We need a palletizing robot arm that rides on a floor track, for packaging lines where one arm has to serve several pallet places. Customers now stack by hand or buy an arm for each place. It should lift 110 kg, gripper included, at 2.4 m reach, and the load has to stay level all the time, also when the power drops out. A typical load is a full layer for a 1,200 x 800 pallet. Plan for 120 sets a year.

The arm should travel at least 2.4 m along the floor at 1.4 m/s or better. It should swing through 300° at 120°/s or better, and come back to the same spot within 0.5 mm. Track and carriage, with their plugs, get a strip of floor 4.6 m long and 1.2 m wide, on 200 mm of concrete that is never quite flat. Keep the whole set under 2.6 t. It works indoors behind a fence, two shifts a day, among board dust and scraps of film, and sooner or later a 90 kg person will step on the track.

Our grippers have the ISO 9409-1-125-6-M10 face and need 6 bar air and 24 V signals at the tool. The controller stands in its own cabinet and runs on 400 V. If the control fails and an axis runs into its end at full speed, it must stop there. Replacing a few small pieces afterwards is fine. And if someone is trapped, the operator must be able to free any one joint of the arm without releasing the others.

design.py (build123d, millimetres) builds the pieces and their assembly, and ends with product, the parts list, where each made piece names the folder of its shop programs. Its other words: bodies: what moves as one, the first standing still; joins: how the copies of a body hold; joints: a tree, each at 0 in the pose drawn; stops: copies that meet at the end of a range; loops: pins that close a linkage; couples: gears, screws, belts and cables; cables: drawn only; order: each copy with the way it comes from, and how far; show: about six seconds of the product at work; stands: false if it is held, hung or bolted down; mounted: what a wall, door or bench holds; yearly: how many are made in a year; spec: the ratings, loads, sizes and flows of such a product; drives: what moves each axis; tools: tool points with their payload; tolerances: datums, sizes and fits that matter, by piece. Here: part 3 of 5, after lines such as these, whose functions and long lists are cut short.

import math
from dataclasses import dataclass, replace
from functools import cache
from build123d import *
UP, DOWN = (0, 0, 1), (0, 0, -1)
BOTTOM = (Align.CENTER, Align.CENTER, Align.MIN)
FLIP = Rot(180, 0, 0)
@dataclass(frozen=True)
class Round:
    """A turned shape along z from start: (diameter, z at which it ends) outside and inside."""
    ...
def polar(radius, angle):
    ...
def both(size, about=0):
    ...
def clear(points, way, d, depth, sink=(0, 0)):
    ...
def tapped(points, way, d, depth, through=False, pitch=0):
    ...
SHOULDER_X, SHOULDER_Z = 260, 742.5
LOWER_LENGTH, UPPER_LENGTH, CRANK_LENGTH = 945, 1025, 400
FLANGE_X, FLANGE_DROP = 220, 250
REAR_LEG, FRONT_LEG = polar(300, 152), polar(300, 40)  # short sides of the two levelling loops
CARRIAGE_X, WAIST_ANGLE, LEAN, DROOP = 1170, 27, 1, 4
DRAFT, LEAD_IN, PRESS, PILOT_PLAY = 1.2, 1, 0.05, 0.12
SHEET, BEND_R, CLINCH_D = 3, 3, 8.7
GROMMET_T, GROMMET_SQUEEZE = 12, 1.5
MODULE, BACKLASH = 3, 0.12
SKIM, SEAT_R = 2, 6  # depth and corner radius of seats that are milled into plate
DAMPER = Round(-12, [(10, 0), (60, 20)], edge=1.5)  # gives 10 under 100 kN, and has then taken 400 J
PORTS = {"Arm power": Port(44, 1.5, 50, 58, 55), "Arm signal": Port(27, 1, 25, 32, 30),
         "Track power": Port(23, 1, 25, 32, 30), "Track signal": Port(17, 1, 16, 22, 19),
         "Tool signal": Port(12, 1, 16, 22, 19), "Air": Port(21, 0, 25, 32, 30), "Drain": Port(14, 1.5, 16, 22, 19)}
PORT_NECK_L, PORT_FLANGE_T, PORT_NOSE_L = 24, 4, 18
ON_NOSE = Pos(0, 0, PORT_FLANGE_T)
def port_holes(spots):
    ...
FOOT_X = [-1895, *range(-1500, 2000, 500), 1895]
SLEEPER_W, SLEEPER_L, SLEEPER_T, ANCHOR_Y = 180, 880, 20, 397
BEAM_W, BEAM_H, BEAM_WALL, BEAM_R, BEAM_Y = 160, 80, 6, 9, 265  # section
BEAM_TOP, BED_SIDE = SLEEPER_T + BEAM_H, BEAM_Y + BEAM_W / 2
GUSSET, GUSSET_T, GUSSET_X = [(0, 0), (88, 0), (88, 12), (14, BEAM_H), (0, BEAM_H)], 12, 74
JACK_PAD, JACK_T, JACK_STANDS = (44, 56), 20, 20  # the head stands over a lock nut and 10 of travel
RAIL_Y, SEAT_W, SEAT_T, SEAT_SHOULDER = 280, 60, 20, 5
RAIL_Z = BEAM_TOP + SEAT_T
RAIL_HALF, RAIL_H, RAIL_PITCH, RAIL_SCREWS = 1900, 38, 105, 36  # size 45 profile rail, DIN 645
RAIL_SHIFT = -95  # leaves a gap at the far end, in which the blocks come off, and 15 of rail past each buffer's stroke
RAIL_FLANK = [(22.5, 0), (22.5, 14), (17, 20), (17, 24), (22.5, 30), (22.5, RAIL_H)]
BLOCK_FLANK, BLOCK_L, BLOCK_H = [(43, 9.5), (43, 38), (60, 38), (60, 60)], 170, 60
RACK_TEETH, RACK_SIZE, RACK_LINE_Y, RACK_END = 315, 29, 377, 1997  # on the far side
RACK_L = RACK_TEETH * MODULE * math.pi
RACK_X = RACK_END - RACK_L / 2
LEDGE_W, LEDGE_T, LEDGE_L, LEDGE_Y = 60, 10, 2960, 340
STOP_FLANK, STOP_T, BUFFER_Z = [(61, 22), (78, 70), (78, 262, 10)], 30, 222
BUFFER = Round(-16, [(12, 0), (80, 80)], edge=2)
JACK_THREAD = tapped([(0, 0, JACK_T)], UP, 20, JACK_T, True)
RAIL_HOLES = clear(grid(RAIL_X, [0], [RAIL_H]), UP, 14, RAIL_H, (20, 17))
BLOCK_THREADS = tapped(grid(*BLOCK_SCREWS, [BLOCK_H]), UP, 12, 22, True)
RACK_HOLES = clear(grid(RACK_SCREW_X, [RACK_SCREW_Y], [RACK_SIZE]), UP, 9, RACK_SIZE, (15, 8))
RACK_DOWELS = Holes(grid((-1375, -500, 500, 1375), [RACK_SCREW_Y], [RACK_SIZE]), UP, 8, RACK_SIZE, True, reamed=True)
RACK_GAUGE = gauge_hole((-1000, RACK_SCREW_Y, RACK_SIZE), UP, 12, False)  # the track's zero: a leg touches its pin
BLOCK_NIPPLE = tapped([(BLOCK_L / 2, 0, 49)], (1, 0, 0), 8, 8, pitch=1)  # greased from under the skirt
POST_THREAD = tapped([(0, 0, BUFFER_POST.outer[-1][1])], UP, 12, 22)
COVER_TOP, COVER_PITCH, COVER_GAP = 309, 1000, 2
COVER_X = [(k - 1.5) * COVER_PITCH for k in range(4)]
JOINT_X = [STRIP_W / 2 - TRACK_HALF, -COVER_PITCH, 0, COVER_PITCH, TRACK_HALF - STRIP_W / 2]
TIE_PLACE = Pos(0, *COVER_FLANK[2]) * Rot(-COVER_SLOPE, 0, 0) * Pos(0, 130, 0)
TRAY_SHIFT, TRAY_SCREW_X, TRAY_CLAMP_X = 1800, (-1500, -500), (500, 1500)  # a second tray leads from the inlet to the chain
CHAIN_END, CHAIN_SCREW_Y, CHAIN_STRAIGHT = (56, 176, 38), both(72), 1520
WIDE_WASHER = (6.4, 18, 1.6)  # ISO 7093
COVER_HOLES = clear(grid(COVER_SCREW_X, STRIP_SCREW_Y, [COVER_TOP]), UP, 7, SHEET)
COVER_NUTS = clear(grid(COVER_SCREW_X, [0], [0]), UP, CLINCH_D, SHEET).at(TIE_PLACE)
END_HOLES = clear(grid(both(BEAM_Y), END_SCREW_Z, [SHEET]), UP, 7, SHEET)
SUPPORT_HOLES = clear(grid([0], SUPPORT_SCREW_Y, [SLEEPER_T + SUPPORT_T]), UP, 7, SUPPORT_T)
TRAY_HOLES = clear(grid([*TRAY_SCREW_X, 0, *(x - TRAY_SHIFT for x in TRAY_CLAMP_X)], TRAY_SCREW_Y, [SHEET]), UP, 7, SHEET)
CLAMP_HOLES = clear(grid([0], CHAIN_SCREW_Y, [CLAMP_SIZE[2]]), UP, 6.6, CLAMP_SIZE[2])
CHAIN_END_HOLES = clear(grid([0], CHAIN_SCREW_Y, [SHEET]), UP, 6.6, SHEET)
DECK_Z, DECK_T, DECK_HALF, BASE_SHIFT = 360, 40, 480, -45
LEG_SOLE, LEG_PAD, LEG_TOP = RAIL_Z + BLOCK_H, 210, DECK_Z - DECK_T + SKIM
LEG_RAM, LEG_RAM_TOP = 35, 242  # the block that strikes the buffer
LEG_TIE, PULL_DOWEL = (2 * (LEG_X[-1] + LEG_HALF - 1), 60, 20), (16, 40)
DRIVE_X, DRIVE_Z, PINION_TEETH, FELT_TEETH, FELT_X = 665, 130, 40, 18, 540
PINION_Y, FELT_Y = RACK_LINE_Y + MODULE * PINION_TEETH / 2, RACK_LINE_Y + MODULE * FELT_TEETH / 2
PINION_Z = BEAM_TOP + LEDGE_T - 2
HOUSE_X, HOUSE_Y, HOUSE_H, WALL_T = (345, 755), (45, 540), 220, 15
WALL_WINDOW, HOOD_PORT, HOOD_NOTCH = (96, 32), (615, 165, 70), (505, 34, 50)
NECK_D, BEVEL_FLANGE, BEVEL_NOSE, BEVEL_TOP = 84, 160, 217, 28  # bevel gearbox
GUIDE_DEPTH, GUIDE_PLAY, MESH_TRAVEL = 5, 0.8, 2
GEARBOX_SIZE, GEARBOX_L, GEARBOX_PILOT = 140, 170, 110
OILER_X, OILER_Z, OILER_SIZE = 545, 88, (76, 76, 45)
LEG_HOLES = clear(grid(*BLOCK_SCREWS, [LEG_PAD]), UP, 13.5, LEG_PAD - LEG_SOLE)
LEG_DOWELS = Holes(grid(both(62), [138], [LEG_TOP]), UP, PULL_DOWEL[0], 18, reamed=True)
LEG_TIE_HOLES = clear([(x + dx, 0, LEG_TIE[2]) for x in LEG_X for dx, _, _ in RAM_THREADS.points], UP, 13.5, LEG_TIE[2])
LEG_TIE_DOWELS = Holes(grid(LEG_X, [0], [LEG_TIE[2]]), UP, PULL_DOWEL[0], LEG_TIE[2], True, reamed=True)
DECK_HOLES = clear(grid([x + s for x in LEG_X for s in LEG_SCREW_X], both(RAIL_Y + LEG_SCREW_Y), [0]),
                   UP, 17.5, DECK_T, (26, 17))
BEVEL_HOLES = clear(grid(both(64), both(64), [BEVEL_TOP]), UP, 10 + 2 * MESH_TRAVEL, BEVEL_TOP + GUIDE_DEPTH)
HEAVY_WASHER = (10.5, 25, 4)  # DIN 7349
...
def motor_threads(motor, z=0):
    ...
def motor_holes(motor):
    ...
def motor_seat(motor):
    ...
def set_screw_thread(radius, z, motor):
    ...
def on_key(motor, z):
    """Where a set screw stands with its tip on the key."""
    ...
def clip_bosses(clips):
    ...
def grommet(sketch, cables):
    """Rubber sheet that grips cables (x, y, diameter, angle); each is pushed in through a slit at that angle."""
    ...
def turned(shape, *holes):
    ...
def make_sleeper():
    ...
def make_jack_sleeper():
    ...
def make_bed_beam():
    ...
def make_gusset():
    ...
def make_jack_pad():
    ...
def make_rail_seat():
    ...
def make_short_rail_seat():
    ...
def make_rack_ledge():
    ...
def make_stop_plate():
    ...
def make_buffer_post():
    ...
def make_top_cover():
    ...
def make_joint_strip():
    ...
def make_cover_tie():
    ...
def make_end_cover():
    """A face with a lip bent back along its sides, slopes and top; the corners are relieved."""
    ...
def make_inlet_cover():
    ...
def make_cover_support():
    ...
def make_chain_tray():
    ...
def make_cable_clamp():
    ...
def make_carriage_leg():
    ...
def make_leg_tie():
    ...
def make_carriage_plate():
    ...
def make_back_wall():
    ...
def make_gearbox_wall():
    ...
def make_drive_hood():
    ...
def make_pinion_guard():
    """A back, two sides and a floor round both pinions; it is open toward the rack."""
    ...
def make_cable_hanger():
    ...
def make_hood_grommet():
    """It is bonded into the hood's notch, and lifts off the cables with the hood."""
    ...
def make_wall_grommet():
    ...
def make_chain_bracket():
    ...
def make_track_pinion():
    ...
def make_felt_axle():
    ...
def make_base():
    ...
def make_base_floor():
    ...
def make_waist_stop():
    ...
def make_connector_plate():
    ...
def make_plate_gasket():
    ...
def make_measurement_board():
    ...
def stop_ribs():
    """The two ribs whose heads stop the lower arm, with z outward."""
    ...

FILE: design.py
def cheek(corners, stock, *ribs):
    """One cheek on the near side; it is built with z outward."""
    with BuildPart() as part:
        add(slab(corners, CHEEK_IN, CHEEK_OUT, 6))
        add(boss(SHOULDER_X, SHOULDER_Z, RING_R + 1, RING_IN, RING_OUT - 2, 5))
        add(boss(SHOULDER_X, SHOULDER_Z, RING_R - 6, RING_OUT - 2, RING_OUT + stock))
        for solid in ribs:
            add(solid)
        add(boss(*LIFT_EYE[:2], LIFT_EYE[2] / 2 + 1, CHEEK_OUT, CHEEK_IN - 3), mode=Mode.SUBTRACT)
        extrude(oblong(*CHEEK_PORT, 90, Plane.XY.offset(CHEEK_IN)), CHEEK_OUT - CHEEK_IN, taper=-2, mode=Mode.SUBTRACT)
    return Plane.XZ * part.part


def crank_lug(side):
    lug, foot = ([(x, side * (CRANK_DAMPER_L + y), *r) for x, y, *r in corners][::side]
                 for corners in (CRANK_LUG, CRANK_LUG_FOOT))
    with BuildPart() as part:
        add([rib(lug, -RING_IN, -CRANK_LUG_Z, RIB_ROOT_R), slab(foot, -RING_IN, -STOP_WEB_Z[1], 4)])
    return part.part


@cache
def turret_skin(stock=0):
    seat, (low, top), (x0, x1, z0, z1) = WAIST_CASE_Z[1] - stock, TABLE_Z, TURRET_DECK
    face = WAIST_MOTOR_Z + stock
    table = [(0, seat), (NECK_R, seat), (NECK_R, low, 6), (TABLE_R, low + 2, 6), (TABLE_R, top - 2, 8), (NECK_R, top),
             (TURRET_COLLAR_R + 2, top, 4), (TURRET_COLLAR_R, face), (0, face)]
    pad = [(0, low + 4), (58, low + 4), (MOTOR_PAD_R, top + 4, 10), (MOTOR_PAD_R, face), (0, face)]
    with BuildPart() as motor_pad:
        revolve(outline(pad, Plane.XZ), Axis.Z)
    with BuildPart() as part:
        revolve(outline(table, Plane.XZ), Axis.Z)
        with Locations(WAIST_MOTOR_XY):
            add(motor_pad.part)
        add(boss(*PAD_BOSS_XY, PAD_BOSS_R, z1, PAD_BOSS_Z, 4))
        extrude(outline([(x0, z0 - 8), (x1 - 20, z0), (x1 - 12, z1), (x0 + 50, z1, 10)], Plane.XZ), CHEEK_IN + 4, both=True)
        extrude(outline(FRONT_WALL, Plane.XZ), CHEEK_IN + 4, both=True)
        add([cheek(NEAR_CHEEK, stock, stop_ribs()), cheek(FAR_CHEEK, stock).mirror(Plane.XZ)])
        add(TO_COLLAR_HOLLOW * ring(COLLAR_HOLLOW), mode=Mode.SUBTRACT)
        lug = LOWER_ROD_Z - LUG_GAP
        add(TO_SHOULDER * boss(*REAR_LEG, EYE_R - 3, lug - LUG_T, lug + stock))
        add(boss(WAIST_STOP_R, 0, PIN_BOSS_R + 2, z0 + 5, PIN_BOSS_Z - stock))
        with Locations((TABLE_R + 12, 0, low + 4)):  # a web ties the stop pin's boss to the table
            Box(50, 70, z0 - low, align=BOTTOM)
        add([TO_SHOULDER * Rot(0, 0, angle) * crank_lug(side) for angle, side in CRANK_STOPS])
        with Locations((*PLUG_XY, low + 6)):  # boss of the level plug
            Cylinder(30, top - low - 2, align=BOTTOM)
    return part.part


@cache
def turret_room():
    with BuildPart() as part:
        revolve(outline(GEAR_ROOM, Plane.XZ), Axis.Z)
        with Locations((*WAIST_MOTOR_XY, PINION_POCKET[1])):
            Cylinder(PINION_POCKET[0] / 2, GEAR_ROOM[-1][1] - PINION_POCKET[1], align=BOTTOM)
    return part.part


def make_turret():
    with BuildPart() as part:
        add(turret_skin())
        add(turret_room(), mode=Mode.SUBTRACT)
        bore(TURRET_GROOVE, TURRET_PILOT, GROMMET_SEAT, TURRET_SEAL_SEAT, *CHEEK_BORES[0], *CHEEK_BORES[1])
        bore(*[seat.at(TO_WAIST_MOTOR) for seat in motor_seat(ARM_MOTOR)])
        bore(STOP_PIN_SEAT)
        drill(TURRET_THREADS, STOP_SCREW_HOLE, TIE_DOWN_HOLES, *CHEEK_FIXTURE_HOLES, *CHEEK_THREADS, *OIL_THREADS)
        drill(motor_threads(ARM_MOTOR).at(TO_WAIST_MOTOR), *CHEEK_GAUGES, *CRANK_DAMPER_THREADS)
        pin_seat(TURRET_PIN)
    return part.part


def make_shoulder_adapter():
    with BuildPart() as part:
        revolve(half_section(ADAPTER), Axis.Z)
        drill(*ADAPTER_HOLES, ADAPTER_OILWAYS, ADAPTER_PORTS, motor_threads(ARM_MOTOR, MOTOR_FACE))
    return part.part


# ---------------------------------------------------------------- links

@cache
def lower_arm_skin(stock=0):
    with BuildPart() as part:
        loft([arm_section(row) for row in LOWER_ROWS])
        add([boss(0, 0, LOWER_HUB_R, 0, z) for z in (LOWER_FLANGE_Z + 10, CRANK_RECESS_Z - 10)])
        add(boss(0, 0, HUB_FLANGE_R + 1, LOWER_FLANGE_Z, HUB_FACE + stock))
        root = Plane.XY.offset(LOWER_FLANGE_Z - 5)  # the stop's boss grows out of the flange
        extrude(oblong(STOP_RADIUS - 40, 0, STOP_D + 86, STOP_D + 6, plane=root), HUB_FACE + stock - root.origin.Z,
                taper=DRAFT)
        lobe = oblong(*polar(GAUGE_R - 20, GAUGE_ANGLE - 90), 70, 30, GAUGE_ANGLE - 90, Plane.XY.offset(LOWER_FLANGE_Z))
        extrude(lobe, HUB_FACE - LOWER_FLANGE_Z - SKIM, taper=DRAFT)
        add(boss(0, 0, CRANK_RECESS_R + 2, -110, CRANK_RECESS_Z, 8), mode=Mode.SUBTRACT)
        add([boss(LOWER_LENGTH, 0, ELBOW_BARREL_R, 0, z) for z in both(BARREL_HALF + stock)])
        for x, y, length, slope, span in LOWER_PADS:
            with Locations(Pos(x, y) * Rot(0, 0, slope)):
                add([slab(mirrored([(length / 2, 0, 5), (length / 2 + 8, 18)]), 0, z, 0) for z in span])
        clip_bosses(LOWER_CLIPS)
    return part.part


@cache
def lower_arm_ports():
    """The windows in both sides, the cables' way in at the hub, and the opening that carries the hub's core."""
    angle, z, d = HUB_PORT
    with BuildPart() as part:
        extrude(oblong(*LOWER_WINDOW), 125, both=True, taper=DRAFT)
        with Locations(Rot(0, 0, angle) * Pos(HUB_ROOM[0] - 15, 0, z) * Rot(0, 90, 0)):
            Cylinder(d / 2, 50, align=BOTTOM)
        add(boss(0, 0, HUB_OPENING_R, 0, CRANK_RECESS_Z - 30))
    return part.part


@cache
def lower_arm_room():
    radius, low, high = HUB_ROOM
    with BuildPart() as part:
        loft([arm_section(row, LOWER_WALL) for row in LOWER_ROWS])
        add([boss(0, 0, CRANK_RECESS_R + 14, -110, low, 12), boss(0, 0, LOWER_HUB_R - 8, 110, high, 8),
             boss(0, 0, HUB_FLANGE_R + 6, 110, LOWER_FLANGE_Z - 12, 4)], mode=Mode.SUBTRACT)
        with Locations((LOWER_LENGTH, 0)):
            Cylinder(ELBOW_BARREL_R - 18, 2 * BARREL_HALF, mode=Mode.SUBTRACT)
        with Locations((0, 0, low)):
            Cylinder(radius, high - low, align=BOTTOM)
        add(lower_arm_ports())
    return part.part


def hub_pocket():
    """Room for the reducer's body."""
    return boss(0, 0, HUB_POCKET[0] + 2, HUB_FACE + 10, HUB_POCKET[1], 4)


def make_lower_arm():
    with BuildPart() as part:
        add(lower_arm_skin())
        add([lower_arm_room(), hub_pocket()], mode=Mode.SUBTRACT)
        with Locations((LOWER_LENGTH, 0)):
            Hole(BARREL_CORE / 2)
        drill(LOWER_GAUGE, GREASE_WAYS[0], GREASE_PORTS[0])
        bore(HUB_PILOT, HUB_BEARING_SEAT, STOP_BOSS_SEAT, *[b.at(Pos(LOWER_LENGTH, 0)) for b in BARREL_BORES])
        drill(HUB_THREADS, STOP_BOSS_THREAD, HUB_FIXTURE_HOLES, *LOWER_FIXTURE_HOLES)
        drill(*DAMPER_THREADS, *map(CLIP_THREAD.at, LOWER_CLIPS))
    return part.part


def make_hub_grommet():
    with BuildSketch() as disc:
        Circle((HUB_PORT[2] + GROMMET_SQUEEZE) / 2)
    return grommet(disc.sketch, [(HUB_SPREAD * x, HUB_SPREAD * y, d, math.degrees(math.atan2(y, x))) for x, y, d in BUNDLE])


def crank_slot():
    """Room for the drive rod's swing in the fork."""
    with BuildPart() as part:
        extrude(outline(CRANK_SLOT, Plane.XY.offset(CRANK_PARTING)), CRANK_PARTING + TAIL_SLOT[0], DOWN)
    return part.part


@cache
def crank_skin(stock=0):
    inner, outer = HORN_R
    with BuildPart() as part:
        add(slab(CRANK_FORK, CRANK_PARTING, CRANK_FLOOR + 1, 4))
        add(crank_slot(), mode=Mode.SUBTRACT)
        add(boss(0, 0, HUB_FLANGE_R + 1, CRANK_PARTING, HUB_FACE + stock))
        add(boss(0, 0, CRANK_HUB_R, CRANK_PARTING, CRANK_FLOOR, 10))
        add(boss(0, 0, JOURNAL_BOSS_R, CRANK_FLOOR, JOURNAL_END - stock))
        add(boss(0, 0, JOURNAL_HOLLOW_R, 0, CRANK_FLOOR, 6), mode=Mode.SUBTRACT)
        add(slab(CRANK_LEVER, CRANK_PARTING, CRANK_WEB))
        for place, side in HORNS:
            ear = [(160, 0), (outer + 2, 0), (outer + 2, side * (HORN_W + 6), 10), (120, side * 130)]
            horn = [(inner, 0), (outer, 0), (outer, side * HORN_W, 6), (inner, side * HORN_W, 6)]
            add([place * slab(ear[::side], CRANK_PARTING, CRANK_WEB, 0), place * slab(horn[::side], CRANK_PARTING, HORN_Z, 0)])
        add(boss(CRANK_LENGTH, 0, EYE_R, CRANK_WEB - 1, LUG_GAP + LUG_T - DRIVE_ROD_Z, 4))
        add(boss(CRANK_LENGTH, 0, FORK_BORE.d / 2 - 1, CRANK_PARTING, LUG_GAP - DRIVE_ROD_Z - stock))
        add(boss(CRANK_LENGTH, 0, EYE_R, CRANK_FLOOR + 2, -TAIL_Z[0], 4))
        add(hub_pocket(), mode=Mode.SUBTRACT)
    return part.part


def make_crank():
    r, rim, end, shoulder = JOURNAL_D / 2, JOURNAL_BOSS_R + 1, JOURNAL_END, JOURNAL_END + JOURNAL_L
    with BuildPart() as part:
        add(crank_skin())
        add(ring([(r - LEAD_IN, end), (rim, end), (rim, shoulder), (r, shoulder), (r, end + LEAD_IN)]), mode=Mode.SUBTRACT)
        bore(HUB_PILOT, FORK_BORE)
        drill(CRANK_THREADS, HUB_FIXTURE_HOLES, CRANK_GAUGE)
        pin_seat(CRANK_PIN)
    return part.part


@cache
def upper_arm_skin(stock=0):
    with BuildPart() as tail:
        add(slab(TAIL, *TAIL_Z, 8))
        add(boss(-CRANK_LENGTH, 0, EYE_R - 3, TAIL_SLOT[1], DRIVE_ROD_Z - LUG_GAP - LUG_T, 4))
        add(slab(TAIL_POCKET, TAIL_Z[1] - 1, TAIL_SLOT[0] + 5), mode=Mode.SUBTRACT)
        extrude(panel(TAIL_SLOT_END - 150, sum(TAIL_SLOT) / 2, 300, TAIL_SLOT[0] - TAIL_SLOT[1], 10, Plane.XZ),
                250, both=True, mode=Mode.SUBTRACT)
        add(boss(-CRANK_LENGTH, 0, TAIL_BORE.d / 2 - 1, TAIL_SLOT[1], DRIVE_ROD_Z - LUG_GAP + stock))
    with BuildPart() as part:
        loft([arm_section(row) for row in UPPER_ROWS])
        add(tail.part)
        for side, ear in ((1, NEAR_EAR), (-1, FAR_EAR)):
            add(slab(ear, side * (EAR_IN + 10), side * EAR_OUT))
            add(boss(0, 0, EAR_R, side * EAR_IN, side * (EAR_FACE + stock)))
        add([boss(UPPER_LENGTH, 0, WRIST_BARREL_R, 0, z) for z in both(BARREL_HALF + stock)])
        add([TO_NAME_PAD * slab(NAME_PAD, -12, 0, 1), boss(*EAR_BOSS, EAR_IN + 10, EAR_OUT + 2, 3)])
        clip_bosses(UPPER_CLIPS)
    return part.part


@cache
def upper_arm_ports():
    with BuildPart() as part:
        extrude(oblong(*UPPER_WINDOW), 95, both=True, taper=DRAFT)
        extrude(oblong(*UPPER_SIDE_PORT), -125, taper=DRAFT)
        extrude(oblong(UPPER_TOP_PORT[0], 0, *UPPER_TOP_PORT[1:], 0, Plane.XZ.offset(-190)), -70)
    return part.part


@cache
def upper_arm_room():
    with BuildPart() as part:
        loft([arm_section(row, UPPER_WALL) for row in UPPER_ROWS])
        split(bisect_by=Plane.YZ.offset(UPPER_ROWS[0][0] + 12))
        with Locations((UPPER_LENGTH, 0)):
            Cylinder(WRIST_BARREL_R - 8, 2 * BARREL_HALF, mode=Mode.SUBTRACT)
        add(upper_arm_ports())
    return part.part


def make_upper_arm():
    with BuildPart() as part:
        add(upper_arm_skin())
        add(upper_arm_room(), mode=Mode.SUBTRACT)
        with Locations((UPPER_LENGTH, 0)):
            Hole(BARREL_CORE / 2)
        drill(GREASE_WAYS[1], GREASE_PORTS[1])
        bore(TAIL_BORE, *EAR_BORES, *[b.at(Pos(UPPER_LENGTH, 0)) for b in BARREL_BORES])
        drill(EAR_THREADS, TAIL_FIXTURE_HOLE, *UPPER_FIXTURE_HOLES, *map(CLIP_THREAD.at, UPPER_CLIPS))
        pin_seat(TAIL_PIN_PLACE)
    return part.part


@cache
def drive_rod_skin(stock=0):
    with BuildPart() as part:
        add(slab(DRIVE_ROD, 0, DRIVE_ROD_HALF))
        add([boss(x, 0, DRIVE_EYE_R, 0, EYE_HALF + stock) for x in (0, LOWER_LENGTH)])
        extrude(oblong(*DRIVE_ROD_FLUTE, Plane.XY.offset(DRIVE_ROD_HALF)), -6, taper=30, mode=Mode.SUBTRACT)
        mirror(about=Plane.XY)
    return part.part


def make_drive_rod():
    with BuildPart() as part:
        add(drive_rod_skin())
        eye_seat(0)
        eye_seat(LOWER_LENGTH)
        drill(ROD_FIXTURE_HOLES)
    return part.part


def rod_half_skin(half, stock=0):
    """Half a levelling rod, from its eye to its collar."""
    r, t = half.collar_d / 2, half.holes.depth + SKIM
    end, bow, w = half.collar.position.X - t / 2, half.collar.position.Y, half.width / 2
    knee = [(ROD_KNEE + 5, bow - w, 200)], [(ROD_KNEE - 5, bow + w, 200 + 2 * w)]
    shank = [(0, -w - 2), *knee[0] * bool(bow), (end, bow - w), (end, bow + w), *knee[1] * bool(bow), (0, w + 2)]
    disc = [(0, 0), (r, 0), (r, 1 - t, 3), (half.neck_r, -t - 1, 4), (half.neck_r - 2, -t - 28, 3), (0, -t - 30)]
    with BuildPart() as flange:
        revolve(outline(disc, Plane.XZ), Axis.Z)
    with BuildPart() as part:
        add([slab(shank, 0, half.thick / 2, 9), boss(0, 0, EYE_R, 0, EYE_HALF + stock)])
        mirror(about=Plane.XY)
        add(half.collar * flange.part)
        if not bow:
            add(Rot(0, 90, 0) * ring(ROD_SLEEVE))
    return part.part


def rod_half(half):
    with BuildPart() as part:
        add(rod_half_skin(half))
        add(half.collar * ring(half.seat), mode=Mode.SUBTRACT)
        eye_seat(0)
        drill(half.holes.at(half.collar), COLLAR_DOWEL.at(half.collar))
    return part.part


def make_lower_rod_half():
    return rod_half(LOWER_HALF)


def make_upper_rod_half():
    return rod_half(UPPER_HALF)


@cache
def elbow_link_skin(stock=0):
    corners, (width, thick) = [Vector(p) for p in (REAR_LEG, FRONT_LEG, LINK_APEX)], LINK_BAR
    with BuildPart() as part:
        for a, b in zip(corners, corners[1:] + corners[:1]):
            aside = Vector(UP).cross(b - a).normalized() * width / 2
            add(slab([tuple(p)[:2] for p in (a - aside, b - aside, b + aside, a + aside)], LINK_MID, LINK_MID + thick / 2,
                     6))
        mirror(about=Plane.XY.offset(LINK_MID))
        add([boss(*REAR_LEG, LINK_LUG_R, LINK_MID, z) for z in (LINK_LUG_Z[0], LINK_LUG_Z[1] + stock)])
        add([boss(*FRONT_LEG, LINK_LUG_R, LINK_MID, z) for z in (LINK_LUG_Z[0] - stock, LINK_BOSS_Z)])
        add([boss(0, 0, LINK_HUB_R, LINK_MID, z) for z in (LINK_NECK[1], LINK_HUB_Z[1] + stock)])
        add(boss(0, 0, *LINK_NECK, LINK_HUB_Z[0] - stock))
    return part.part


def make_elbow_link():
    with BuildPart() as part:
        add(elbow_link_skin())
        Hole(BARREL_CORE / 2)
        bore(*LINK_BORES)
        drill(LINK_FIXTURE_HOLES)
        pin_seat(LINK_PINS[0])
        pin_seat(LINK_PINS[1], LINK_THREAD)
    return part.part


def cup_plan(radius, back, y):
    with BuildSketch(Plane.XZ.offset(-y)) as sketch:
        with Locations((FLANGE_X, 0)):
            Circle(radius)
            Rectangle(FLANGE_X - back, 2 * radius, align=(Align.MAX, Align.CENTER))
    return sketch.sketch


@cache
def wrist_skin(stock=0):
    with BuildPart() as part:
        add([slab(WRIST_NEAR, 0, CUP_R + 1, 0), slab(WRIST_FAR, 0, -CUP_R - 1, 0)])
        extrude(cup_plan(CUP_R, -100, 250), 420, mode=Mode.INTERSECT)
        extrude(cup_plan(CUP_R - CUP_WALL, -100, 250), 250 - CUP_FLOOR, mode=Mode.SUBTRACT)
        with Locations((CUP_BACK, 0)):
            Box(200, 400, 2 * (CUP_R - CUP_WALL), align=(Align.MAX, Align.CENTER, Align.CENTER), mode=Mode.SUBTRACT)
        with Locations(TO_AXIS_4):
            Cylinder(CUP_OPENING / 2, 400, mode=Mode.SUBTRACT)
        add(TO_AXIS_4 * ring(CUP_MOUTH), mode=Mode.SUBTRACT)
        add([boss(0, 0, WRIST_EAR_R - 1, side * EAR_IN, side * (EAR_FACE + stock)) for side in (1, -1)])
        add(boss(*FRONT_LEG, EYE_R + 2, EAR_FACE - LUG_T, EAR_FACE + stock))
        add(slab(HORN_RIB, *HORN_RIB_Z))
    return part.part


def make_wrist_housing():
    with BuildPart() as part:
        add(wrist_skin())
        bore(*EAR_BORES)
        drill(WRIST_BORE, WRIST_THREADS, EAR_THREADS, CUP_DRAINS, OUTLET_THREADS, *WRIST_FIXTURE_HOLES)
        pin_seat(WRIST_PIN)
    return part.part


def make_wrist_adapter():
    with BuildPart() as part:
        revolve(half_section(WRIST_ADAPTER), Axis.Z)
        drill(WRIST_ADAPTER_HOLES, WRIST_ADAPTER_THREADS, WRIST_PORTS, motor_threads(WRIST_MOTOR, WRIST_MOTOR_Z))
        drill(ADAPTER_GAUGE)
    return part.part


def make_tool_flange():
    with BuildPart() as part:
        revolve(half_section(TOOL_FLANGE), Axis.Z)
        drill(FLANGE_HOLES, FLANGE_THREADS, FLANGE_DOWEL, FLANGE_GAUGE)
        mill_slot(FLANGE_SLOT)
    return part.part


def make_outlet_bracket():
    width, reach, height = OUTLET
    with BuildPart() as part:
        extrude(bent_section([(-reach, 0), (0, 0), (0, height)], Plane.YZ), width / 2, both=True)
        drill(OUTLET_HOLES, *port_holes(OUTLET_PORTS))
    return part.part


def make_elbow_shaft():
    return turned(ELBOW_SHAFT, SHAFT_HOLES)


def make_wrist_shaft():
    return turned(WRIST_SHAFT, SHAFT_HOLES)


def make_pivot_sleeve():
    return turned(PIVOT_SLEEVE)


def make_elbow_cap():
    return turned(ELBOW_CAP)


def make_rod_pin():
    return turned(ROD_PIN, ROD_PIN_HOLES)


def make_tail_pin():
    return turned(TAIL_PIN, TAIL_PIN_HOLES)


def make_thrust_washer():
    bore_d, d, thickness = THRUST_WASHER
    with BuildPart() as part:
        Cylinder(d / 2, thickness, align=BOTTOM)
        Hole(bore_d / 2)
    return part.part


def make_pin_spacer():
    return turned(PIN_SPACER)


# ---------------------------------------------------------------- bought units

def motor_levels(motor):
    """Radius of the room inside, and z of the stator's two ends, the rear bearing wall and the brake's back."""
    return motor.body / 2 - 24, 36, round(0.56 * motor.length), round(0.6 * motor.length), round(0.8 * motor.length)

def motor_case(motor, corner):
    room, _, _, wall, brake = motor_levels(motor)
    box_y = -motor.body / 2 - 16
    with BuildPart() as part:
        with BuildSketch():
            Rectangle(motor.flange, motor.flange)
            Circle(motor.circle / 2 + 1.25 * motor.screw, mode=Mode.INTERSECT)
        extrude(amount=MOTOR_FLANGE_T)
        with BuildSketch() as body:
            Rectangle(motor.body, motor.body)
            chamfer(body.vertices(), corner)
            with PolarLocations(motor.circle / 2 + 10, 4, 45):
                SlotCenterToCenter(20, 2 * motor.screw, mode=Mode.SUBTRACT)
        extrude(amount=motor.length)
        with BuildSketch(*(Plane.XY.offset(z) for z in (*motor.seams, brake))):  # the seams of front shield and end cap
            Circle(motor.body)
            add(offset(body.sketch_local, -MOTOR_SEAM, kind=Kind.INTERSECTION, mode=Mode.PRIVATE), mode=Mode.SUBTRACT)
        extrude(amount=MOTOR_SEAM, mode=Mode.SUBTRACT)
        revolve(half_section(Round(-6, [(motor.spigot - 0.04, 2)])), Axis.Z)
        with Locations((0, box_y, motor.socket_z - motor.socket_way * 22)):
            Box(72, 36, 44)
        for x, d in zip(SOCKET_X, SOCKET_D):
            with Locations((x, box_y - 2, motor.socket_z)):
                Cylinder(d / 2, 28)
        shaft = motor.shaft / 2 + 0.05
        revolve(outline([(0, -6), (shaft, -6), (shaft, 24), (room, 24), (room, wall), (shaft, wall), (shaft, wall + 10),
                         (room, wall + 10),
                         (room, motor.length - 6), (0, motor.length - 6)], Plane.XZ), Axis.Z, mode=Mode.SUBTRACT)
        drill(motor_holes(motor))
    return part.part


def motor_stator(motor):
    room, front, back, _, _ = motor_levels(motor)
    return turned(Round(front, [(2 * room, back)], [(round(1.3 * room) + 2, back)], 3))


def motor_rotor(motor):
    room, front, back, wall, brake = motor_levels(motor)
    steps = [(motor.shaft, 24.1), (motor.shaft + 10, front), (round(1.3 * room), back), (motor.shaft + 10, wall - 0.1),
             (motor.shaft, brake + 20)]
    with BuildPart() as part:
        revolve(half_section(Round(-motor.reach, steps)), Axis.Z)
        key(motor, 4 - motor.reach, -16)
    return part.part


def motor_brake(motor):
    room, _, _, wall, brake = motor_levels(motor)
    return turned(Round(wall + 10, [(2 * room, brake)], [(motor.shaft + 2, brake)], 2))


def motor_resolver(motor):
    brake = motor_levels(motor)[-1]
    return turned(Round(brake, [(motor.shaft + 32, brake + 18)], [(motor.shaft + 1, brake + 18)]))


def make_track_motor():
    return motor_case(TRACK_MOTOR, 14)


def make_track_stator():
    return motor_stator(TRACK_MOTOR)


def make_track_rotor():
    return motor_rotor(TRACK_MOTOR)


def make_track_brake():
    return motor_brake(TRACK_MOTOR)


def make_track_resolver():
    return motor_resolver(TRACK_MOTOR)


def make_arm_motor():
    return motor_case(ARM_MOTOR, 49)


def make_arm_stator():
    return motor_stator(ARM_MOTOR)


def make_arm_rotor():
    return motor_rotor(ARM_MOTOR)


def make_arm_brake():
    return motor_brake(ARM_MOTOR)


def make_arm_resolver():
    return motor_resolver(ARM_MOTOR)


def make_wrist_motor():
    return motor_case(WRIST_MOTOR, 34)


def make_wrist_stator():
    return motor_stator(WRIST_MOTOR)


def make_wrist_rotor():
    return motor_rotor(WRIST_MOTOR)


def make_wrist_brake():
    return motor_brake(WRIST_MOTOR)


def make_wrist_resolver():
    return motor_resolver(WRIST_MOTOR)


def keyed_sleeve(shape, motor, screw_z):
    with BuildPart() as part:
        revolve(half_section(shape), Axis.Z)
        keyway(motor, shape.inner[0][1], shape.inner[1][1])
        drill(set_screw_thread(shape.outer[-1][0] / 2, screw_z, motor))
    return part.part


def make_waist_reducer_hub():
    return turned(WAIST_HUB, *WAIST_HUB_THREADS, WAIST_DRAIN, WAIST_OILWAY)


def make_waist_reducer_case():
    return turned(WAIST_CASE, WAIST_CASE_HOLES)


def make_waist_reducer_input():
    return turned(WAIST_INPUT, WAIST_INPUT_THREADS)


def make_shoulder_reducer_case():
    return turned(SHOULDER_CASE, SHOULDER_CASE_HOLES)


def make_shoulder_reducer_carrier():
    return turned(SHOULDER_CARRIER, CARRIER_THREADS, *CARRIER_OILWAYS)


def make_shoulder_reducer_input():
    return keyed_sleeve(SHOULDER_INPUT, ARM_MOTOR, SHOULDER_SET_Z)


def make_wrist_reducer_case():
    return turned(WRIST_CASE, WRIST_CASE_HOLES, WRIST_DRAIN)


def make_wrist_reducer_output():
    return turned(WRIST_OUTPUT, OUTPUT_THREADS, OUTPUT_DOWEL)


def make_wrist_reducer_input():
    return keyed_sleeve(WRIST_INPUT, WRIST_MOTOR, WRIST_SET_Z)


def make_track_reducer_case():
    room = [(0, -WALL_T), (17.55, -WALL_T), (17.55, 29.9), (52, 29.9), (52, 80.1), (30.1, 80.1), (30.1, 160.1), (23, 160.1),
            (23, 163),
            (TRACK_MOTOR.spigot / 2, 163), (TRACK_MOTOR.spigot / 2, GEARBOX_L), (0, GEARBOX_L)]
    with BuildPart() as part:
        extrude(panel(0, 0, GEARBOX_SIZE + 10, GEARBOX_SIZE + 10, 14), 28)
        extrude(panel(0, 0, GEARBOX_SIZE, GEARBOX_SIZE, 22), 118)
        revolve(half_section(Round(1 - WALL_T, [(GEARBOX_PILOT - 0.04, 0), (130, GEARBOX_L - 10)])), Axis.Z)
        extrude(panel(0, 0, TRACK_MOTOR.flange, TRACK_MOTOR.flange, 24, Plane.XY.offset(GEARBOX_L)), -20)
        revolve(outline(room, Plane.XZ), Axis.Z, mode=Mode.SUBTRACT)
        drill(GEARBOX_THREADS, GEARBOX_MOTOR_THREADS, clear([(65, 0, TRACK_SET_Z)], (1, 0, 0), 12, 40))
    return part.part


def make_track_reducer_output():
    with BuildPart() as part:
        revolve(half_section(TRACK_OUTPUT), Axis.Z)
        key(TRACK_MOTOR, TRACK_OUTPUT.start + 4, TRACK_OUTPUT.start + 44)
    return part.part


def make_track_reducer_input():
    return keyed_sleeve(TRACK_INPUT, TRACK_MOTOR, TRACK_SET_Z)


def make_coupling():
    with BuildPart() as part:
        revolve(half_section(COUPLING_SHAPE), Axis.Z)
        keyway(TRACK_MOTOR, 0, COUPLING_SHAPE.inner[0][1])
        Box(50, CLAMP_SLIT, COUPLING_SHAPE.inner[0][1], align=(Align.MAX, Align.CENTER, Align.MIN), mode=Mode.SUBTRACT)
        drill(COUPLING_HOLES, COUPLING_THREADS)
    return part.part


def make_bevel_case():
    with BuildPart() as part:
        extrude(panel(0, 0, BEVEL_FLANGE, BEVEL_FLANGE, 14, Plane.XY.offset(-GUIDE_DEPTH)), BEVEL_HOLES.depth)
        chamfer(part.faces().sort_by(Axis.Z)[0].edges(), 0.5)
        revolve(half_section(Round(-190, [(NECK_D, 0), (152, 195)], edge=3)), Axis.Z)
        with Locations(Pos(0, 0, DRIVE_Z) * Rot(90, 0, 0)):
            Cylinder(48, BEVEL_NOSE, align=BOTTOM)
            Cylinder(17.55, BEVEL_NOSE, align=BOTTOM, mode=Mode.SUBTRACT)
            Cylinder(42, 60.1, align=BOTTOM, mode=Mode.SUBTRACT)
        revolve(outline([(0, -190), (22.55, -190), (22.55, 69.9), (57, 69.9), (57, 180), (0, 180)], Plane.XZ), Axis.Z,
                mode=Mode.SUBTRACT)
        drill(BEVEL_HOLES)
    return part.part


def make_bevel_input():
    with BuildPart() as part:
        revolve(half_section(BEVEL_IN), Axis.Z)
        key(TRACK_MOTOR, BEVEL_NOSE + 21, BEVEL_NOSE + 61)
    return part.part


def make_bevel_output():
    with BuildPart() as part:
        revolve(half_section(BEVEL_OUT), Axis.Z)
        key(TRACK_MOTOR, BEVEL_OUT.start + 4, BEVEL_OUT.start + 54)
    return part.part


def make_rail():
    with BuildPart() as part:
        extrude(outline(mirrored(RAIL_FLANK), Plane.YZ), RAIL_HALF, both=True)
        drill(RAIL_HOLES)
    return part.part


def make_ball_block():
    with BuildPart() as part:
        extrude(outline(mirrored(BLOCK_FLANK), Plane.YZ), BLOCK_L / 2, both=True)
        with BuildSketch(Plane.YZ):
            add(outline(mirrored(RAIL_FLANK)))
            offset(amount=0.05, kind=Kind.INTERSECTION)
        extrude(amount=BLOCK_L, both=True, mode=Mode.SUBTRACT)
        drill(BLOCK_THREADS, BLOCK_NIPPLE)
    return part.part


def make_rack():
    pitch, slope, back = MODULE * math.pi, math.tan(math.radians(20)), MODULE - RACK_SIZE
    root, tip = pitch / 4 + 1.25 * MODULE * slope, pitch / 4 - MODULE * slope
    teeth = [((k + 0.5) * pitch - RACK_L / 2 + x, y) for k in range(RACK_TEETH)
             for x, y in ((-root, -1.25 * MODULE), (-tip, MODULE), (tip, MODULE), (root, -1.25 * MODULE))]
    end = RACK_L / 2 - 0.3
    with BuildPart() as part:
        extrude(outline([(-end, back), (-end, -1.25 * MODULE), *teeth, (end, -1.25 * MODULE), (end, back)]), RACK_SIZE)
        drill(RACK_HOLES, RACK_DOWELS, RACK_GAUGE)
    return part.part


def make_felt_pinion():
    with BuildPart() as part:
        with BuildSketch(Plane.XY.offset(2.2)):
            add(gear_outline(FELT_TEETH))
            Circle(6.05, mode=Mode.SUBTRACT)
        extrude(amount=30.6)
    return part.part


def make_lubricator():
    width, height, depth = OILER_SIZE
    with BuildPart() as part:
        extrude(outline(mirrored([(width / 2, -height / 2, 4), (width / 2, height / 2, 34)])), depth)
        fillet(part.faces().sort_by(Axis.Z)[-1].edges(), 3)
        drill(OILER_THREADS)
    return part.part


def make_chain_end():
    length, width, height = CHAIN_END
    with BuildPart() as part:
        Box(length, width, height, align=BOTTOM)
        with Locations((0, 0, SHEET)):
            Box(length, width - 12, height, align=BOTTOM, mode=Mode.SUBTRACT)
        drill(CHAIN_END_HOLES)
    return part.part


def make_buffer():
    return turned(BUFFER)


def make_arm_stop():
    return turned(ARM_STOP)


def make_damper():
    return turned(DAMPER)


def make_arm_damper():
    return turned(ARM_DAMPER)


def make_crank_damper():
    return turned(CRANK_DAMPER)


def make_cable_clip():
    with BuildPart() as part:
        extrude(panel(0, 9, 15, 34, 2), 2)
        with Locations(Pos(CLIP_LOOP) * Rot(0, 90, 0)):
            Cylinder(15.3, 15)
            Cylinder(12.5, 15, mode=Mode.SUBTRACT)
        Hole(3.2)
    return part.part


def make_earth_lug():
    with BuildPart() as part:
        extrude(oblong(4, 0, 20, 12), 1)
        with Locations(Pos(14, 0, 3.2) * Rot(0, 90, 0)):
            Cylinder(3, 10)
        Hole(3.2)
    return part.part


def make_hood_plug():
    d = HOOD_PORT[2]
    return turned(Round(-6, [(d + 2, -SHEET), (d, 0), (d + 14, 4)], [(0, -3), (d - 8, 4)], 1))


def race(size, play):
    """Where a bearing's rolling elements meet its outer ring."""
    bore_d, d, width = size
    land, groove = (bore_d + 3 * d) / 8 + play, (bore_d + 5 * d) / 12 + play
    return [(land, 0), (land, 0.2 * width), (groove, 0.35 * width), (groove, 0.65 * width), (land, 0.8 * width),
            (land, width)]


def inner_ring(size):
    return ring([(size[0] / 2, 0), *race(size, 0), (size[0] / 2, size[2])])


def outer_ring(size):
    return ring([(size[1] / 2, 0), *race(size, 0.05), (size[1] / 2, size[2])])


def make_rod_bearing_inner():
    return inner_ring(ROD_BEARING)


def make_rod_bearing_outer():
    return outer_ring(ROD_BEARING)


def make_hub_bearing_inner():
    return inner_ring(HUB_BEARING)


def make_hub_bearing_outer():
    return outer_ring(HUB_BEARING)


def make_pivot_bearing_cone():
    r, width = PIVOT_BEARING[0] / 2, PIVOT_BEARING[2]
    return ring([(r, 0), (32, 0), (32, 2), (39.45, 2), (43.2, 17), (36, 20), (36, width), (r, width)])


def make_pivot_bearing_cup():
    r = PIVOT_BEARING[1] / 2
    return ring([(39, 0), (r, 0), (r, 17.6), (43.4, 17.6)])


def lip_seal(shaft, seat, width):
    r, outer = shaft / 2, seat / 2
    return ring([(r, 2), (r + 2, 2), (r + 3, width - 2), (outer - 2, width - 2), (outer - 2, 0), (outer, 0), (outer, width),
                 (r + 1, width), (r, 4)])


def make_pivot_seal():
    return lip_seal(*PIVOT_SEAL)


def make_waist_seal():
    return lip_seal(CABLE_TUBE.outer[-1][0], TURRET_SEAL_SEAT.d, 12)


def make_o_ring(bore_d):
    with BuildPart() as part:
        Torus((bore_d + CORD) / 2, CORD / 2)
    return part.part


def make_lock_nut():
    with BuildPart() as part:
        revolve(half_section(LOCK_NUT), Axis.Z)
        with PolarLocations(LOCK_NUT.outer[0][0] / 2, 4):
            Box(5, 6, 30, mode=Mode.SUBTRACT)
    return part.part


def make_circlip():
    with BuildPart() as part:
        with BuildSketch():
            Circle(CLIP_D / 2)
            Circle(CLIP_D / 2 - 4.5, mode=Mode.SUBTRACT)
            with Locations((CLIP_D / 2, 0)):
                Rectangle(20, 14, mode=Mode.SUBTRACT)
        extrude(amount=CLIP_T)
    return part.part


def plug(d):
    """A keyed round plug whose coupling nut screws onto its socket."""
    return turned(Round(2, [(d + 5, 20), (d + 2, PLUG_L - 10), (d - 2, PLUG_L)], [(d, 14), (0, PLUG_L)]))


def make_power_plug():
    return plug(SOCKET_D[0])


def make_resolver_plug():
    return plug(SOCKET_D[1])


def make_base_plug(kind):
    return plug(PORTS[kind].nose)


def make_socket_cap(kind):
    nose = PORTS[kind].nose
    return turned(Round(2, [(nose + 5, 18)], [(nose, 14), (0, 18)]))


def make_panel_socket(kind, bore_d=0):
    port = PORTS[kind]
    return turned(Round(-PORT_NECK_L, [(port.neck, 0), (port.flange, PORT_FLANGE_T), (port.nose, PORT_NOSE_L)],
                        [(bore_d, PORT_NOSE_L)]))


def make_drain_fitting():
    return turned(Round(-7, [(WAIST_DRAIN.d, 0), DRAIN_FITTING], [(6, DRAIN_FITTING[1])], 0.5))


def make_grease_nipple():
    with BuildPart() as part:
        revolve(half_section(Round(-5.5, [(8, 3), (4.5, 6), (6.5, 10)], edge=0.6)), Axis.Z)
        add(hex_nut(6, 9, 3))
    return part.part


def hex_nut(d, across, height):
    with BuildPart() as part:
        with BuildSketch():
            RegularPolygon(across / 2, 6, major_radius=False)
            Circle(d / 2, mode=Mode.SUBTRACT)
        extrude(amount=height)
    return part.part


def make_socket_nut(kind):
    return hex_nut(PORTS[kind].neck, PORTS[kind].across, 5)


def make_push_nut():
    return hex_nut(10, 16, 5)


def make_insert_nut(d, across, height):
    top = height + 0.3 * d
    with BuildPart() as part:
        add(hex_nut(d, across, height))
        revolve(outline([(d / 2, height), (0.47 * across, height), (0.4 * across, top), (d / 2, top)], Plane.XZ), Axis.Z)
    return part.part


def make_collar_nut():
    return hex_nut(12, 18, 10.8)


def make_upper_collar_nut():
    return hex_nut(8, 13, 6.8)


def make_jack_nut():
    return hex_nut(20, 30, 10)


def make_clinch_nut():
    return turned(Round(-0.9, [(CLINCH_D, 0), (11, 4)], [(6, 4)], 0.1))


def make_earth_stud():
    return ring([(0, 0), (3, 0), (3, 15.4), (2.4, 16), (0, 16)])


def make_brake_button():
    """Its plunger lies 7 deep in a guard collar."""
    return turned(Round(-24, [(16, 0), (22, 12)], [(0, 5), (17, 12)], 0.4))


def make_brake_sign():
    with BuildPart() as part:
        extrude(panel(0, 0, *SIGN[:2], 4), SIGN[2])
    return part.part


def make_button_nut():
    return hex_nut(16, 19, 4)


def make_standoff():
    return turned(Round(0, [(PANEL_STANDOFFS.d, STANDOFF_L)], [(3, STANDOFF_L)], 0.1))


def make_washer(bore_d, d, thickness):
    return turned(Round(0, [(d, thickness)], [(bore_d, thickness)], 0.2))


def make_dowel(d, length):
    return turned(Round(0, [(d, length)], edge=d / 10))


def make_pull_dowel(d, length):
    return turned(Round(0, [(d, length)], edge=d / 10), tapped([(0, 0, length)], UP, 8, 12))


def hex_socket(across, top, depth):
    with BuildSketch(Plane.XY.offset(top), mode=Mode.PRIVATE) as socket:
        RegularPolygon(across / 2, 6, major_radius=False)
    extrude(socket.sketch, -depth, mode=Mode.SUBTRACT)


def shank(d, length):
    return [(0, -length), (d / 2 - 0.6, -length), (d / 2, 0.6 - length), (d / 2, 0)]


@cache
def make_cap_screw(d, length):
    head, across = {6: (10, 5), 8: (13, 6), 10: (16, 8), 12: (18, 10), 16: (24, 14), 20: (30, 17)}[d]
    with BuildPart() as part:
        revolve(outline([*shank(d, length), (head / 2, 0), (head / 2, 0.9 * d), (head / 2 - 0.09 * d, d), (0, d)],
                        Plane.XZ), Axis.Z)
        hex_socket(across, d, 0.55 * d)
    return part.part


@cache
def make_button_screw(d, length):
    head, across = {3: (5.7, 2), 6: (10.5, 4)}[d]
    with BuildPart() as part:
        crown = [(head / 2, 0), (head / 2, 0.08 * d), (0.42 * head, 0.3 * d), (0.23 * head, 0.55 * d), (0, 0.55 * d)]
        revolve(outline([*shank(d, length), *crown], Plane.XZ), Axis.Z)
        hex_socket(across, 0.55 * d, 0.35 * d)
    return part.part


def make_hex_bolt(d, length):
    with BuildPart() as part:
        revolve(outline([*shank(d, length), (0, 0)], Plane.XZ), Axis.Z)
        with BuildSketch():
            RegularPolygon(0.75 * d, 6, major_radius=False)
        extrude(amount=0.625 * d)
    return part.part


def make_set_screw(d, length):
    with BuildPart() as part:
        revolve(outline([*shank(d, length), (0, 0)], Plane.XZ), Axis.Z)
        hex_socket(d / 2, 0, 0.45 * length)
    return part.part


def copies(piece, places):
    return [place * piece for place in places]


def in_holes(places, holes, lift=0):
    return [place * seat for place in places for seat in holes.seats(lift)]


def sockets(kind, bore_d=0):
    return copies(make_panel_socket(kind, bore_d), [station[kind] for station in STATIONS if kind in station])


def socket_nuts(kind):
    return copies(make_socket_nut(kind), [station[kind] * Pos(0, 0, -SHEET) * FLIP for station in STATIONS if kind in station])


def socket_caps(kind, *stations):
    return copies(make_socket_cap(kind), [station[kind] * ON_NOSE for station in stations])


if __name__ == "__main__":
    rails = [Pos(RAIL_SHIFT, y, RAIL_Z) for y in (RAIL_Y, -RAIL_Y)]
    rack = Pos(RACK_X, RACK_LINE_Y, BEAM_TOP + LEDGE_T)
    gussets = [side * Plane.YZ.offset(x + dx - GUSSET_T / 2).location * Pos(BED_SIDE, SLEEPER_T)
               for side in BED_SIDES for x in FOOT_X for dx in both(GUSSET_X)]
    jacks = [Pos(x, y, SLEEPER_T) for x in FOOT_X[::2] for y in both(ANCHOR_Y)]
    joints = [Pos(x, 0, 0) for x in JOINT_X]
    covers = [Pos(x, 0, 0) for x in COVER_X]
    clinch_nuts = [p * FLIP for p in in_holes(covers, COVER_NUTS, -SHEET)]
    buffer_seats = [end * Pos(y, BUFFER_Z) * FLIP for end in ENDS for y in both(RAIL_Y)]
    hood_grommet = CARRIAGE * Plane.YZ.offset(HOUSE_X[0] - 2).location * Pos(HOOD_NOTCH[0], 0)
    small_plugs = [*in_holes([BASE], BASE_FIXTURE_HOLES), *in_holes(CHEEKS, ADAPTER_PORTS), *in_holes([AXIS_4], WRIST_PORTS),
                   *in_holes([AXIS_4], WRIST_DRAIN, 1), *in_holes([LOWER_ARM], GREASE_PORTS[0], -1),
                   *in_holes([UPPER_ARM], GREASE_PORTS[1], -1)]
    tray, bracket = Pos(0, 0, SLEEPER_T), Pos(CARRIAGE_X, 0, LEG_PAD)
    leg_ties = [Pos(CARRIAGE_X, y, LEG_RAM_TOP) for y in (RAIL_Y, -RAIL_Y)]
    end_covers = [end * Pos(0, 0, STOP_T) for end in ENDS]
    felt_axle = CARRIAGE * Pos(FELT_X, FELT_Y, -DECK_T)
    collars = [LOWER_ROD * LOWER_HALF.collar, UPPER_ROD * UPPER_HALF.collar]
    collar_nuts, collar_heads = ([in_holes([collar * side], half.holes, half.holes.depth)
                                  for collar, half in zip(collars, (LOWER_HALF, UPPER_HALF))] for side in SIDES)
    waist_pinion = WAIST_ROTOR * Pos(0, 0, GEAR_Z - 2 - WAIST_MOTOR_Z)
    hub_bearing = in_holes([LOWER_ARM], HUB_BEARING_SEAT, -HUB_BEARING_SEAT.depth)[0]
    rod_bearings = [eye * Pos(0, 0, -RING_HALF) for eye in EYES]
    lock_nuts = [ELBOW * Pos(0, 0, PIVOT_SLEEVE.start) * FLIP, WRIST * Pos(0, 0, PIVOT_SLEEVE.start) * FLIP,
                 PIVOT_BEARINGS[4] * Pos(0, 0, PIVOT_BEARING[2])]
    set_screws = [PINION * on_key(TRACK_MOTOR, TRACK_PINION_THREAD.points[0][2]),
                  GEARBOX * on_key(TRACK_MOTOR, TRACK_SET_Z),
                  waist_pinion * on_key(ARM_MOTOR, WAIST_PINION_THREAD.points[0][2]),
                  *(p * on_key(ARM_MOTOR, SHOULDER_SET_Z) for p in CHEEKS),
                  WRIST_INPUT_PLACE * on_key(WRIST_MOTOR, WRIST_SET_Z)]
    assembly = Compound(children=[
        *copies(make_sleeper(), [Pos(x, 0, 0) for x in FOOT_X[1::2]]),  # Sleeper
        *copies(make_jack_sleeper(), [Pos(x, 0, 0) for x in FOOT_X[::2]]),  # Jack sleeper
        *copies(make_bed_beam(), [Pos(0, y, SLEEPER_T + BEAM_H / 2) for y in (BEAM_Y, -BEAM_Y)]),  # Bed beam
        *copies(make_rail_seat(), [rail * Pos(-RAIL_SHIFT, 0, -SEAT_T) for rail in rails]),  # Rail seat
        *copies(make_short_rail_seat(), [rail * Pos(-RAIL_SHIFT, 0, -SEAT_T) for rail in rails]),  # Short rail seat
        Pos(RACK_X, LEDGE_Y, BEAM_TOP) * make_rack_ledge(),  # Rack ledge-1
        *copies(make_gusset(), gussets),  # Gusset
        *copies(make_jack_pad(), jacks),  # Jack pad
        *copies(make_hex_bolt(20, 60), in_holes(jacks, JACK_THREAD, JACK_STANDS)),  # Jack screw
        *copies(make_jack_nut(), in_holes(jacks, JACK_THREAD)),  # Jack nut
        *copies(make_rail(), rails),  # Rail
        *copies(make_cap_screw(12, 35), in_holes(rails, RAIL_HOLES)),  # Rail screw
        rack * make_rack(),  # Rack-1
        *copies(make_cap_screw(8, 30), in_holes([rack], RACK_HOLES)),  # Rack screw
        *copies(make_dowel(8, 35), in_holes([rack], RACK_DOWELS, -RACK_SIZE - LEDGE_T)),  # Rack dowel
        *copies(make_stop_plate(), STOPS),  # Stop plate
        *copies(make_buffer_post(), buffer_seats[:2]),  # Buffer post
        *copies(make_buffer(), in_holes(buffer_seats[:2], POST_THREAD) + buffer_seats[2:]),  # Buffer
        *copies(make_chain_tray(), [tray, tray * Pos(TRAY_SHIFT, 0)]),  # Chain tray
        *copies(make_chain_end(), CHAIN_ENDS),  # Chain end
        *copies(make_button_screw(6, 12), in_holes([tray], TRAY_HOLES)[:4]),  # Tray screw
        *copies(make_cable_clamp(), CLAMPS),  # Cable clamp
        *copies(make_washer(*WIDE_WASHER), in_holes(CLAMPS, CLAMP_HOLES)),  # Clamp washer
        *copies(make_cap_screw(6, 50), in_holes(CLAMPS, CLAMP_HOLES, WIDE_WASHER[2])),  # Clamp screw
        *copies(make_earth_lug(), EARTH_LUGS),  # Earth lug
        EARTH_LUGS[0] * Pos(0, 0, 1) * make_cap_screw(6, 12),  # Earth screw-1
        *copies(make_cover_support(), joints),  # Cover support
        *copies(make_cap_screw(6, 20), in_holes(joints, SUPPORT_HOLES)),  # Support screw
        *copies(make_top_cover(), covers),  # Top cover
        *copies(make_clinch_nut(), clinch_nuts),  # Clinch nut
        *copies(make_joint_strip(), [p * Pos(0, 0, COVER_TOP) for p in joints]),  # Joint strip
        *copies(make_cover_tie(), [p * TIE_PLACE for p in joints]),  # Cover tie
        *copies(make_button_screw(6, 16), in_holes(covers, COVER_HOLES, SHEET)),  # Cover screw
        *copies(make_button_screw(6, 12), in_holes(covers, COVER_NUTS, SHEET)),  # Tie screw
        end_covers[0] * make_inlet_cover(),  # Inlet cover-1
        end_covers[1] * make_end_cover(),  # End cover-1
        *copies(make_button_screw(6, 12), in_holes(end_covers, END_HOLES)),  # End cover screw
        *sockets("Arm power"),  # Arm power socket
        *sockets("Arm signal"),  # Arm signal socket
        *sockets("Track power"),  # Track power socket
        *sockets("Track signal"),  # Track signal socket
        *sockets("Tool signal"),  # Tool signal socket
        *sockets("Air", 9),  # Air socket
        DRAIN_UNION * make_panel_socket("Drain", 6),  # Drain socket-1
        *socket_nuts("Arm power"),  # Arm power nut
        *socket_nuts("Arm signal"),  # Arm signal nut
        *socket_nuts("Track power"),  # Track power nut
        *socket_nuts("Track signal"),  # Track signal nut
        *socket_nuts("Tool signal"),  # Tool signal nut
        *socket_nuts("Air"),  # Air nut
        *socket_caps("Arm power", INLETS),  # Arm power cap
        *socket_caps("Arm signal", INLETS),  # Arm signal cap
        *socket_caps("Track power", INLETS),  # Track power cap

        *socket_caps("Track signal", INLETS),  # Track signal cap
        *socket_caps("Tool signal", INLETS, OUTLETS),  # Tool signal cap
        DRAIN_UNION * ON_NOSE * make_socket_cap("Drain"),  # Drain cap-1
        *copies(make_ball_block(), [leg * Pos(0, 0, RAIL_Z) for leg in LEGS]),  # Ball block
        *copies(make_grease_nipple(), in_holes([leg * Pos(0, 0, RAIL_Z) for leg in LEGS], BLOCK_NIPPLE)),  # Grease nipple
        *copies(make_carriage_leg(), LEGS),  # Carriage leg
        *copies(make_cap_screw(12, 50), in_holes(LEGS, LEG_HOLES)),  # Block screw
        *copies(make_leg_tie(), leg_ties),  # Leg tie
        *copies(make_cap_screw(12, 40), in_holes(leg_ties, LEG_TIE_HOLES)),  # Leg tie screw
        *copies(make_pull_dowel(*PULL_DOWEL), in_holes(leg_ties, LEG_TIE_DOWELS, -PULL_DOWEL[1])),  # Leg tie dowel
        *copies(make_pull_dowel(*PULL_DOWEL), in_holes(LEGS, LEG_DOWELS, -LEG_DOWELS.depth)),  # Leg dowel
        bracket * make_chain_bracket(),  # Chain bracket-1
        *copies(make_cap_screw(8, 25), in_holes([bracket], BRACKET_HOLES)),  # Bracket screw
        CARRIAGE * make_carriage_plate(),  # Carriage plate-1
        *copies(make_cap_screw(16, 45), in_holes([CARRIAGE], DECK_HOLES)),  # Leg screw
        WALLS[0] * make_gearbox_wall(),  # Gearbox wall-1
        WALLS[1] * make_back_wall(),  # Back wall-1
        HANGER * make_cable_hanger(),  # Cable hanger-1
        *copies(make_dowel(8, 24), in_holes([CARRIAGE], DECK_WALL_DOWELS, -12)),  # Wall dowel
        *copies(make_cap_screw(8, 45), in_holes([CARRIAGE], DECK_WALL_HOLES)),  # Wall screw
        *copies(make_cap_screw(8, 45), in_holes([CARRIAGE], DECK_HANGER_HOLES)),  # Hanger screw
        *copies(make_cap_screw(10, 35), in_holes(WALLS[1:], PUSH_THREADS, 35 - PUSH_REACH)),  # Push screw
        *copies(make_push_nut(), in_holes(WALLS[1:], PUSH_THREADS)),  # Push nut
        CARRIAGE * make_drive_hood(),  # Drive hood-1
        hood_grommet * make_hood_grommet(),  # Hood grommet-1
        WALLS[0] * Pos(DRIVE_X, 0, (WALL_T - GROMMET_T) / 2) * make_wall_grommet(),  # Wall grommet-1
        *copies(make_button_screw(6, 12), in_holes([CARRIAGE], HOOD_HOLES)),  # Hood screw
        CARRIAGE * Pos(*HOOD_PORT[:2], HOUSE_H) * make_hood_plug(),  # Hood plug-1
        CARRIAGE * make_pinion_guard(),  # Pinion guard-1
        *copies(make_button_screw(6, 12), in_holes([CARRIAGE], GUARD_HOLES)),  # Guard screw
        BEVEL * make_bevel_case(),  # Bevel case-1
        BEVEL_INPUT * make_bevel_input(),  # Bevel input-1
        PINION * Pos(0, 0, DECK_Z - PINION_Z) * make_bevel_output(),  # Bevel output-1
        *copies(make_washer(*HEAVY_WASHER), in_holes([BEVEL], BEVEL_HOLES)),  # Bevel washer
        *copies(make_cap_screw(10, 55), in_holes([BEVEL], BEVEL_HOLES, HEAVY_WASHER[2])),  # Bevel screw
        PINION * make_track_pinion(),  # Track pinion-1
        COUPLING * make_coupling(),  # Coupling-1
        *copies(make_cap_screw(10, 35), in_holes([COUPLING], COUPLING_HOLES)),  # Coupling screw
        GEARBOX * make_track_reducer_case(),  # Track reducer case-1
        GEARBOX * make_track_reducer_output(),  # Track reducer output-1
        GEARBOX * make_track_reducer_input(),  # Track reducer input-1
        *copies(make_cap_screw(10, 35), in_holes([GEARBOX], GEARBOX_THREADS, WALL_T)),  # Track reducer screw
        CARRIAGE_MOTOR * make_track_motor(),  # Track motor-1
        CARRIAGE_MOTOR * make_track_stator(),  # Track stator-1
        CARRIAGE_MOTOR * make_track_rotor(),  # Track rotor-1
        CARRIAGE_MOTOR * make_track_brake(),  # Track brake-1
        CARRIAGE_MOTOR * make_track_resolver(),  # Track resolver-1
        felt_axle * make_felt_axle(),  # Felt axle-1
        FELT * make_felt_pinion(),  # Felt pinion-1
        in_holes([felt_axle], FELT_AXLE_THREAD)[0] * make_washer(*WIDE_WASHER),  # Axle washer-1
        in_holes([felt_axle], FELT_AXLE_THREAD, WIDE_WASHER[2])[0] * make_button_screw(6, 12),  # Axle screw-1
        WALLS[0] * Pos(OILER_X, OILER_Z, WALL_T) * make_lubricator(),  # Lubricator-1
        *copies(make_cap_screw(6, 25), in_holes(WALLS[:1], WALL_HOLES[1])),  # Lubricator screw
        BASE * make_base(),  # Base-1
        BASE * make_base_floor(),  # Base floor-1
        *copies(make_button_screw(6, 12), in_holes([BASE], FLOOR_HOLES)),  # Floor screw
        *copies(make_set_screw(8, 8), small_plugs),  # Small plug
        FIXED_STOP * make_waist_stop(),  # Waist stop-1
        *copies(make_cap_screw(16, 80), in_holes([FIXED_STOP], WAIST_STOP_HOLES)),  # Waist stop screw
        *copies(make_pull_dowel(*STOP_DOWEL), in_holes([BASE], BASE_STOP_DOWELS, -BASE_STOP_DOWELS.depth)),  # Stop dowel
        *copies(make_dowel(16, 40), in_holes([CARRIAGE], DECK_DOWELS, -19)),  # Base dowel
        *copies(make_washer(25, 44, 4), in_holes([BASE], BASE_HOLES)),  # Base washer
        *copies(make_hex_bolt(24, 80), in_holes([BASE], BASE_HOLES, 4)),  # Base bolt
        PANEL_PLACE * Pos(0, 0, -(GASKET_T + GASKET_GAP) / 2) * make_plate_gasket(),  # Plate gasket-1
        PANEL_PLACE * make_connector_plate(),  # Connector plate-1
        PANEL_PLACE * Pos(*BOARD_AT, SHEET) * make_brake_sign(),  # Brake sign-1
        *copies(make_button_screw(6, 16), in_holes([PANEL_PLACE], PANEL_HOLES)),  # Plate screw
        *copies(make_standoff(), [p * FLIP for p in in_holes([PANEL_PLACE], PANEL_STANDOFFS)]),  # Standoff
        BOARD * make_measurement_board(),  # Measurement board-1
        *copies(make_button_screw(3, 6), in_holes([BOARD], BOARD_HOLES)),  # Board screw
        *copies(make_brake_button(), in_holes([PANEL_PLACE], PANEL_BUTTONS)),  # Brake button
        *copies(make_button_nut(), [p * FLIP for p in in_holes([PANEL_PLACE], PANEL_BUTTONS, -SHEET)]),  # Button nut
        *copies(make_earth_stud(), [p * Pos(0, 0, -SHEET) for p in EARTH_STUDS]),  # Earth stud
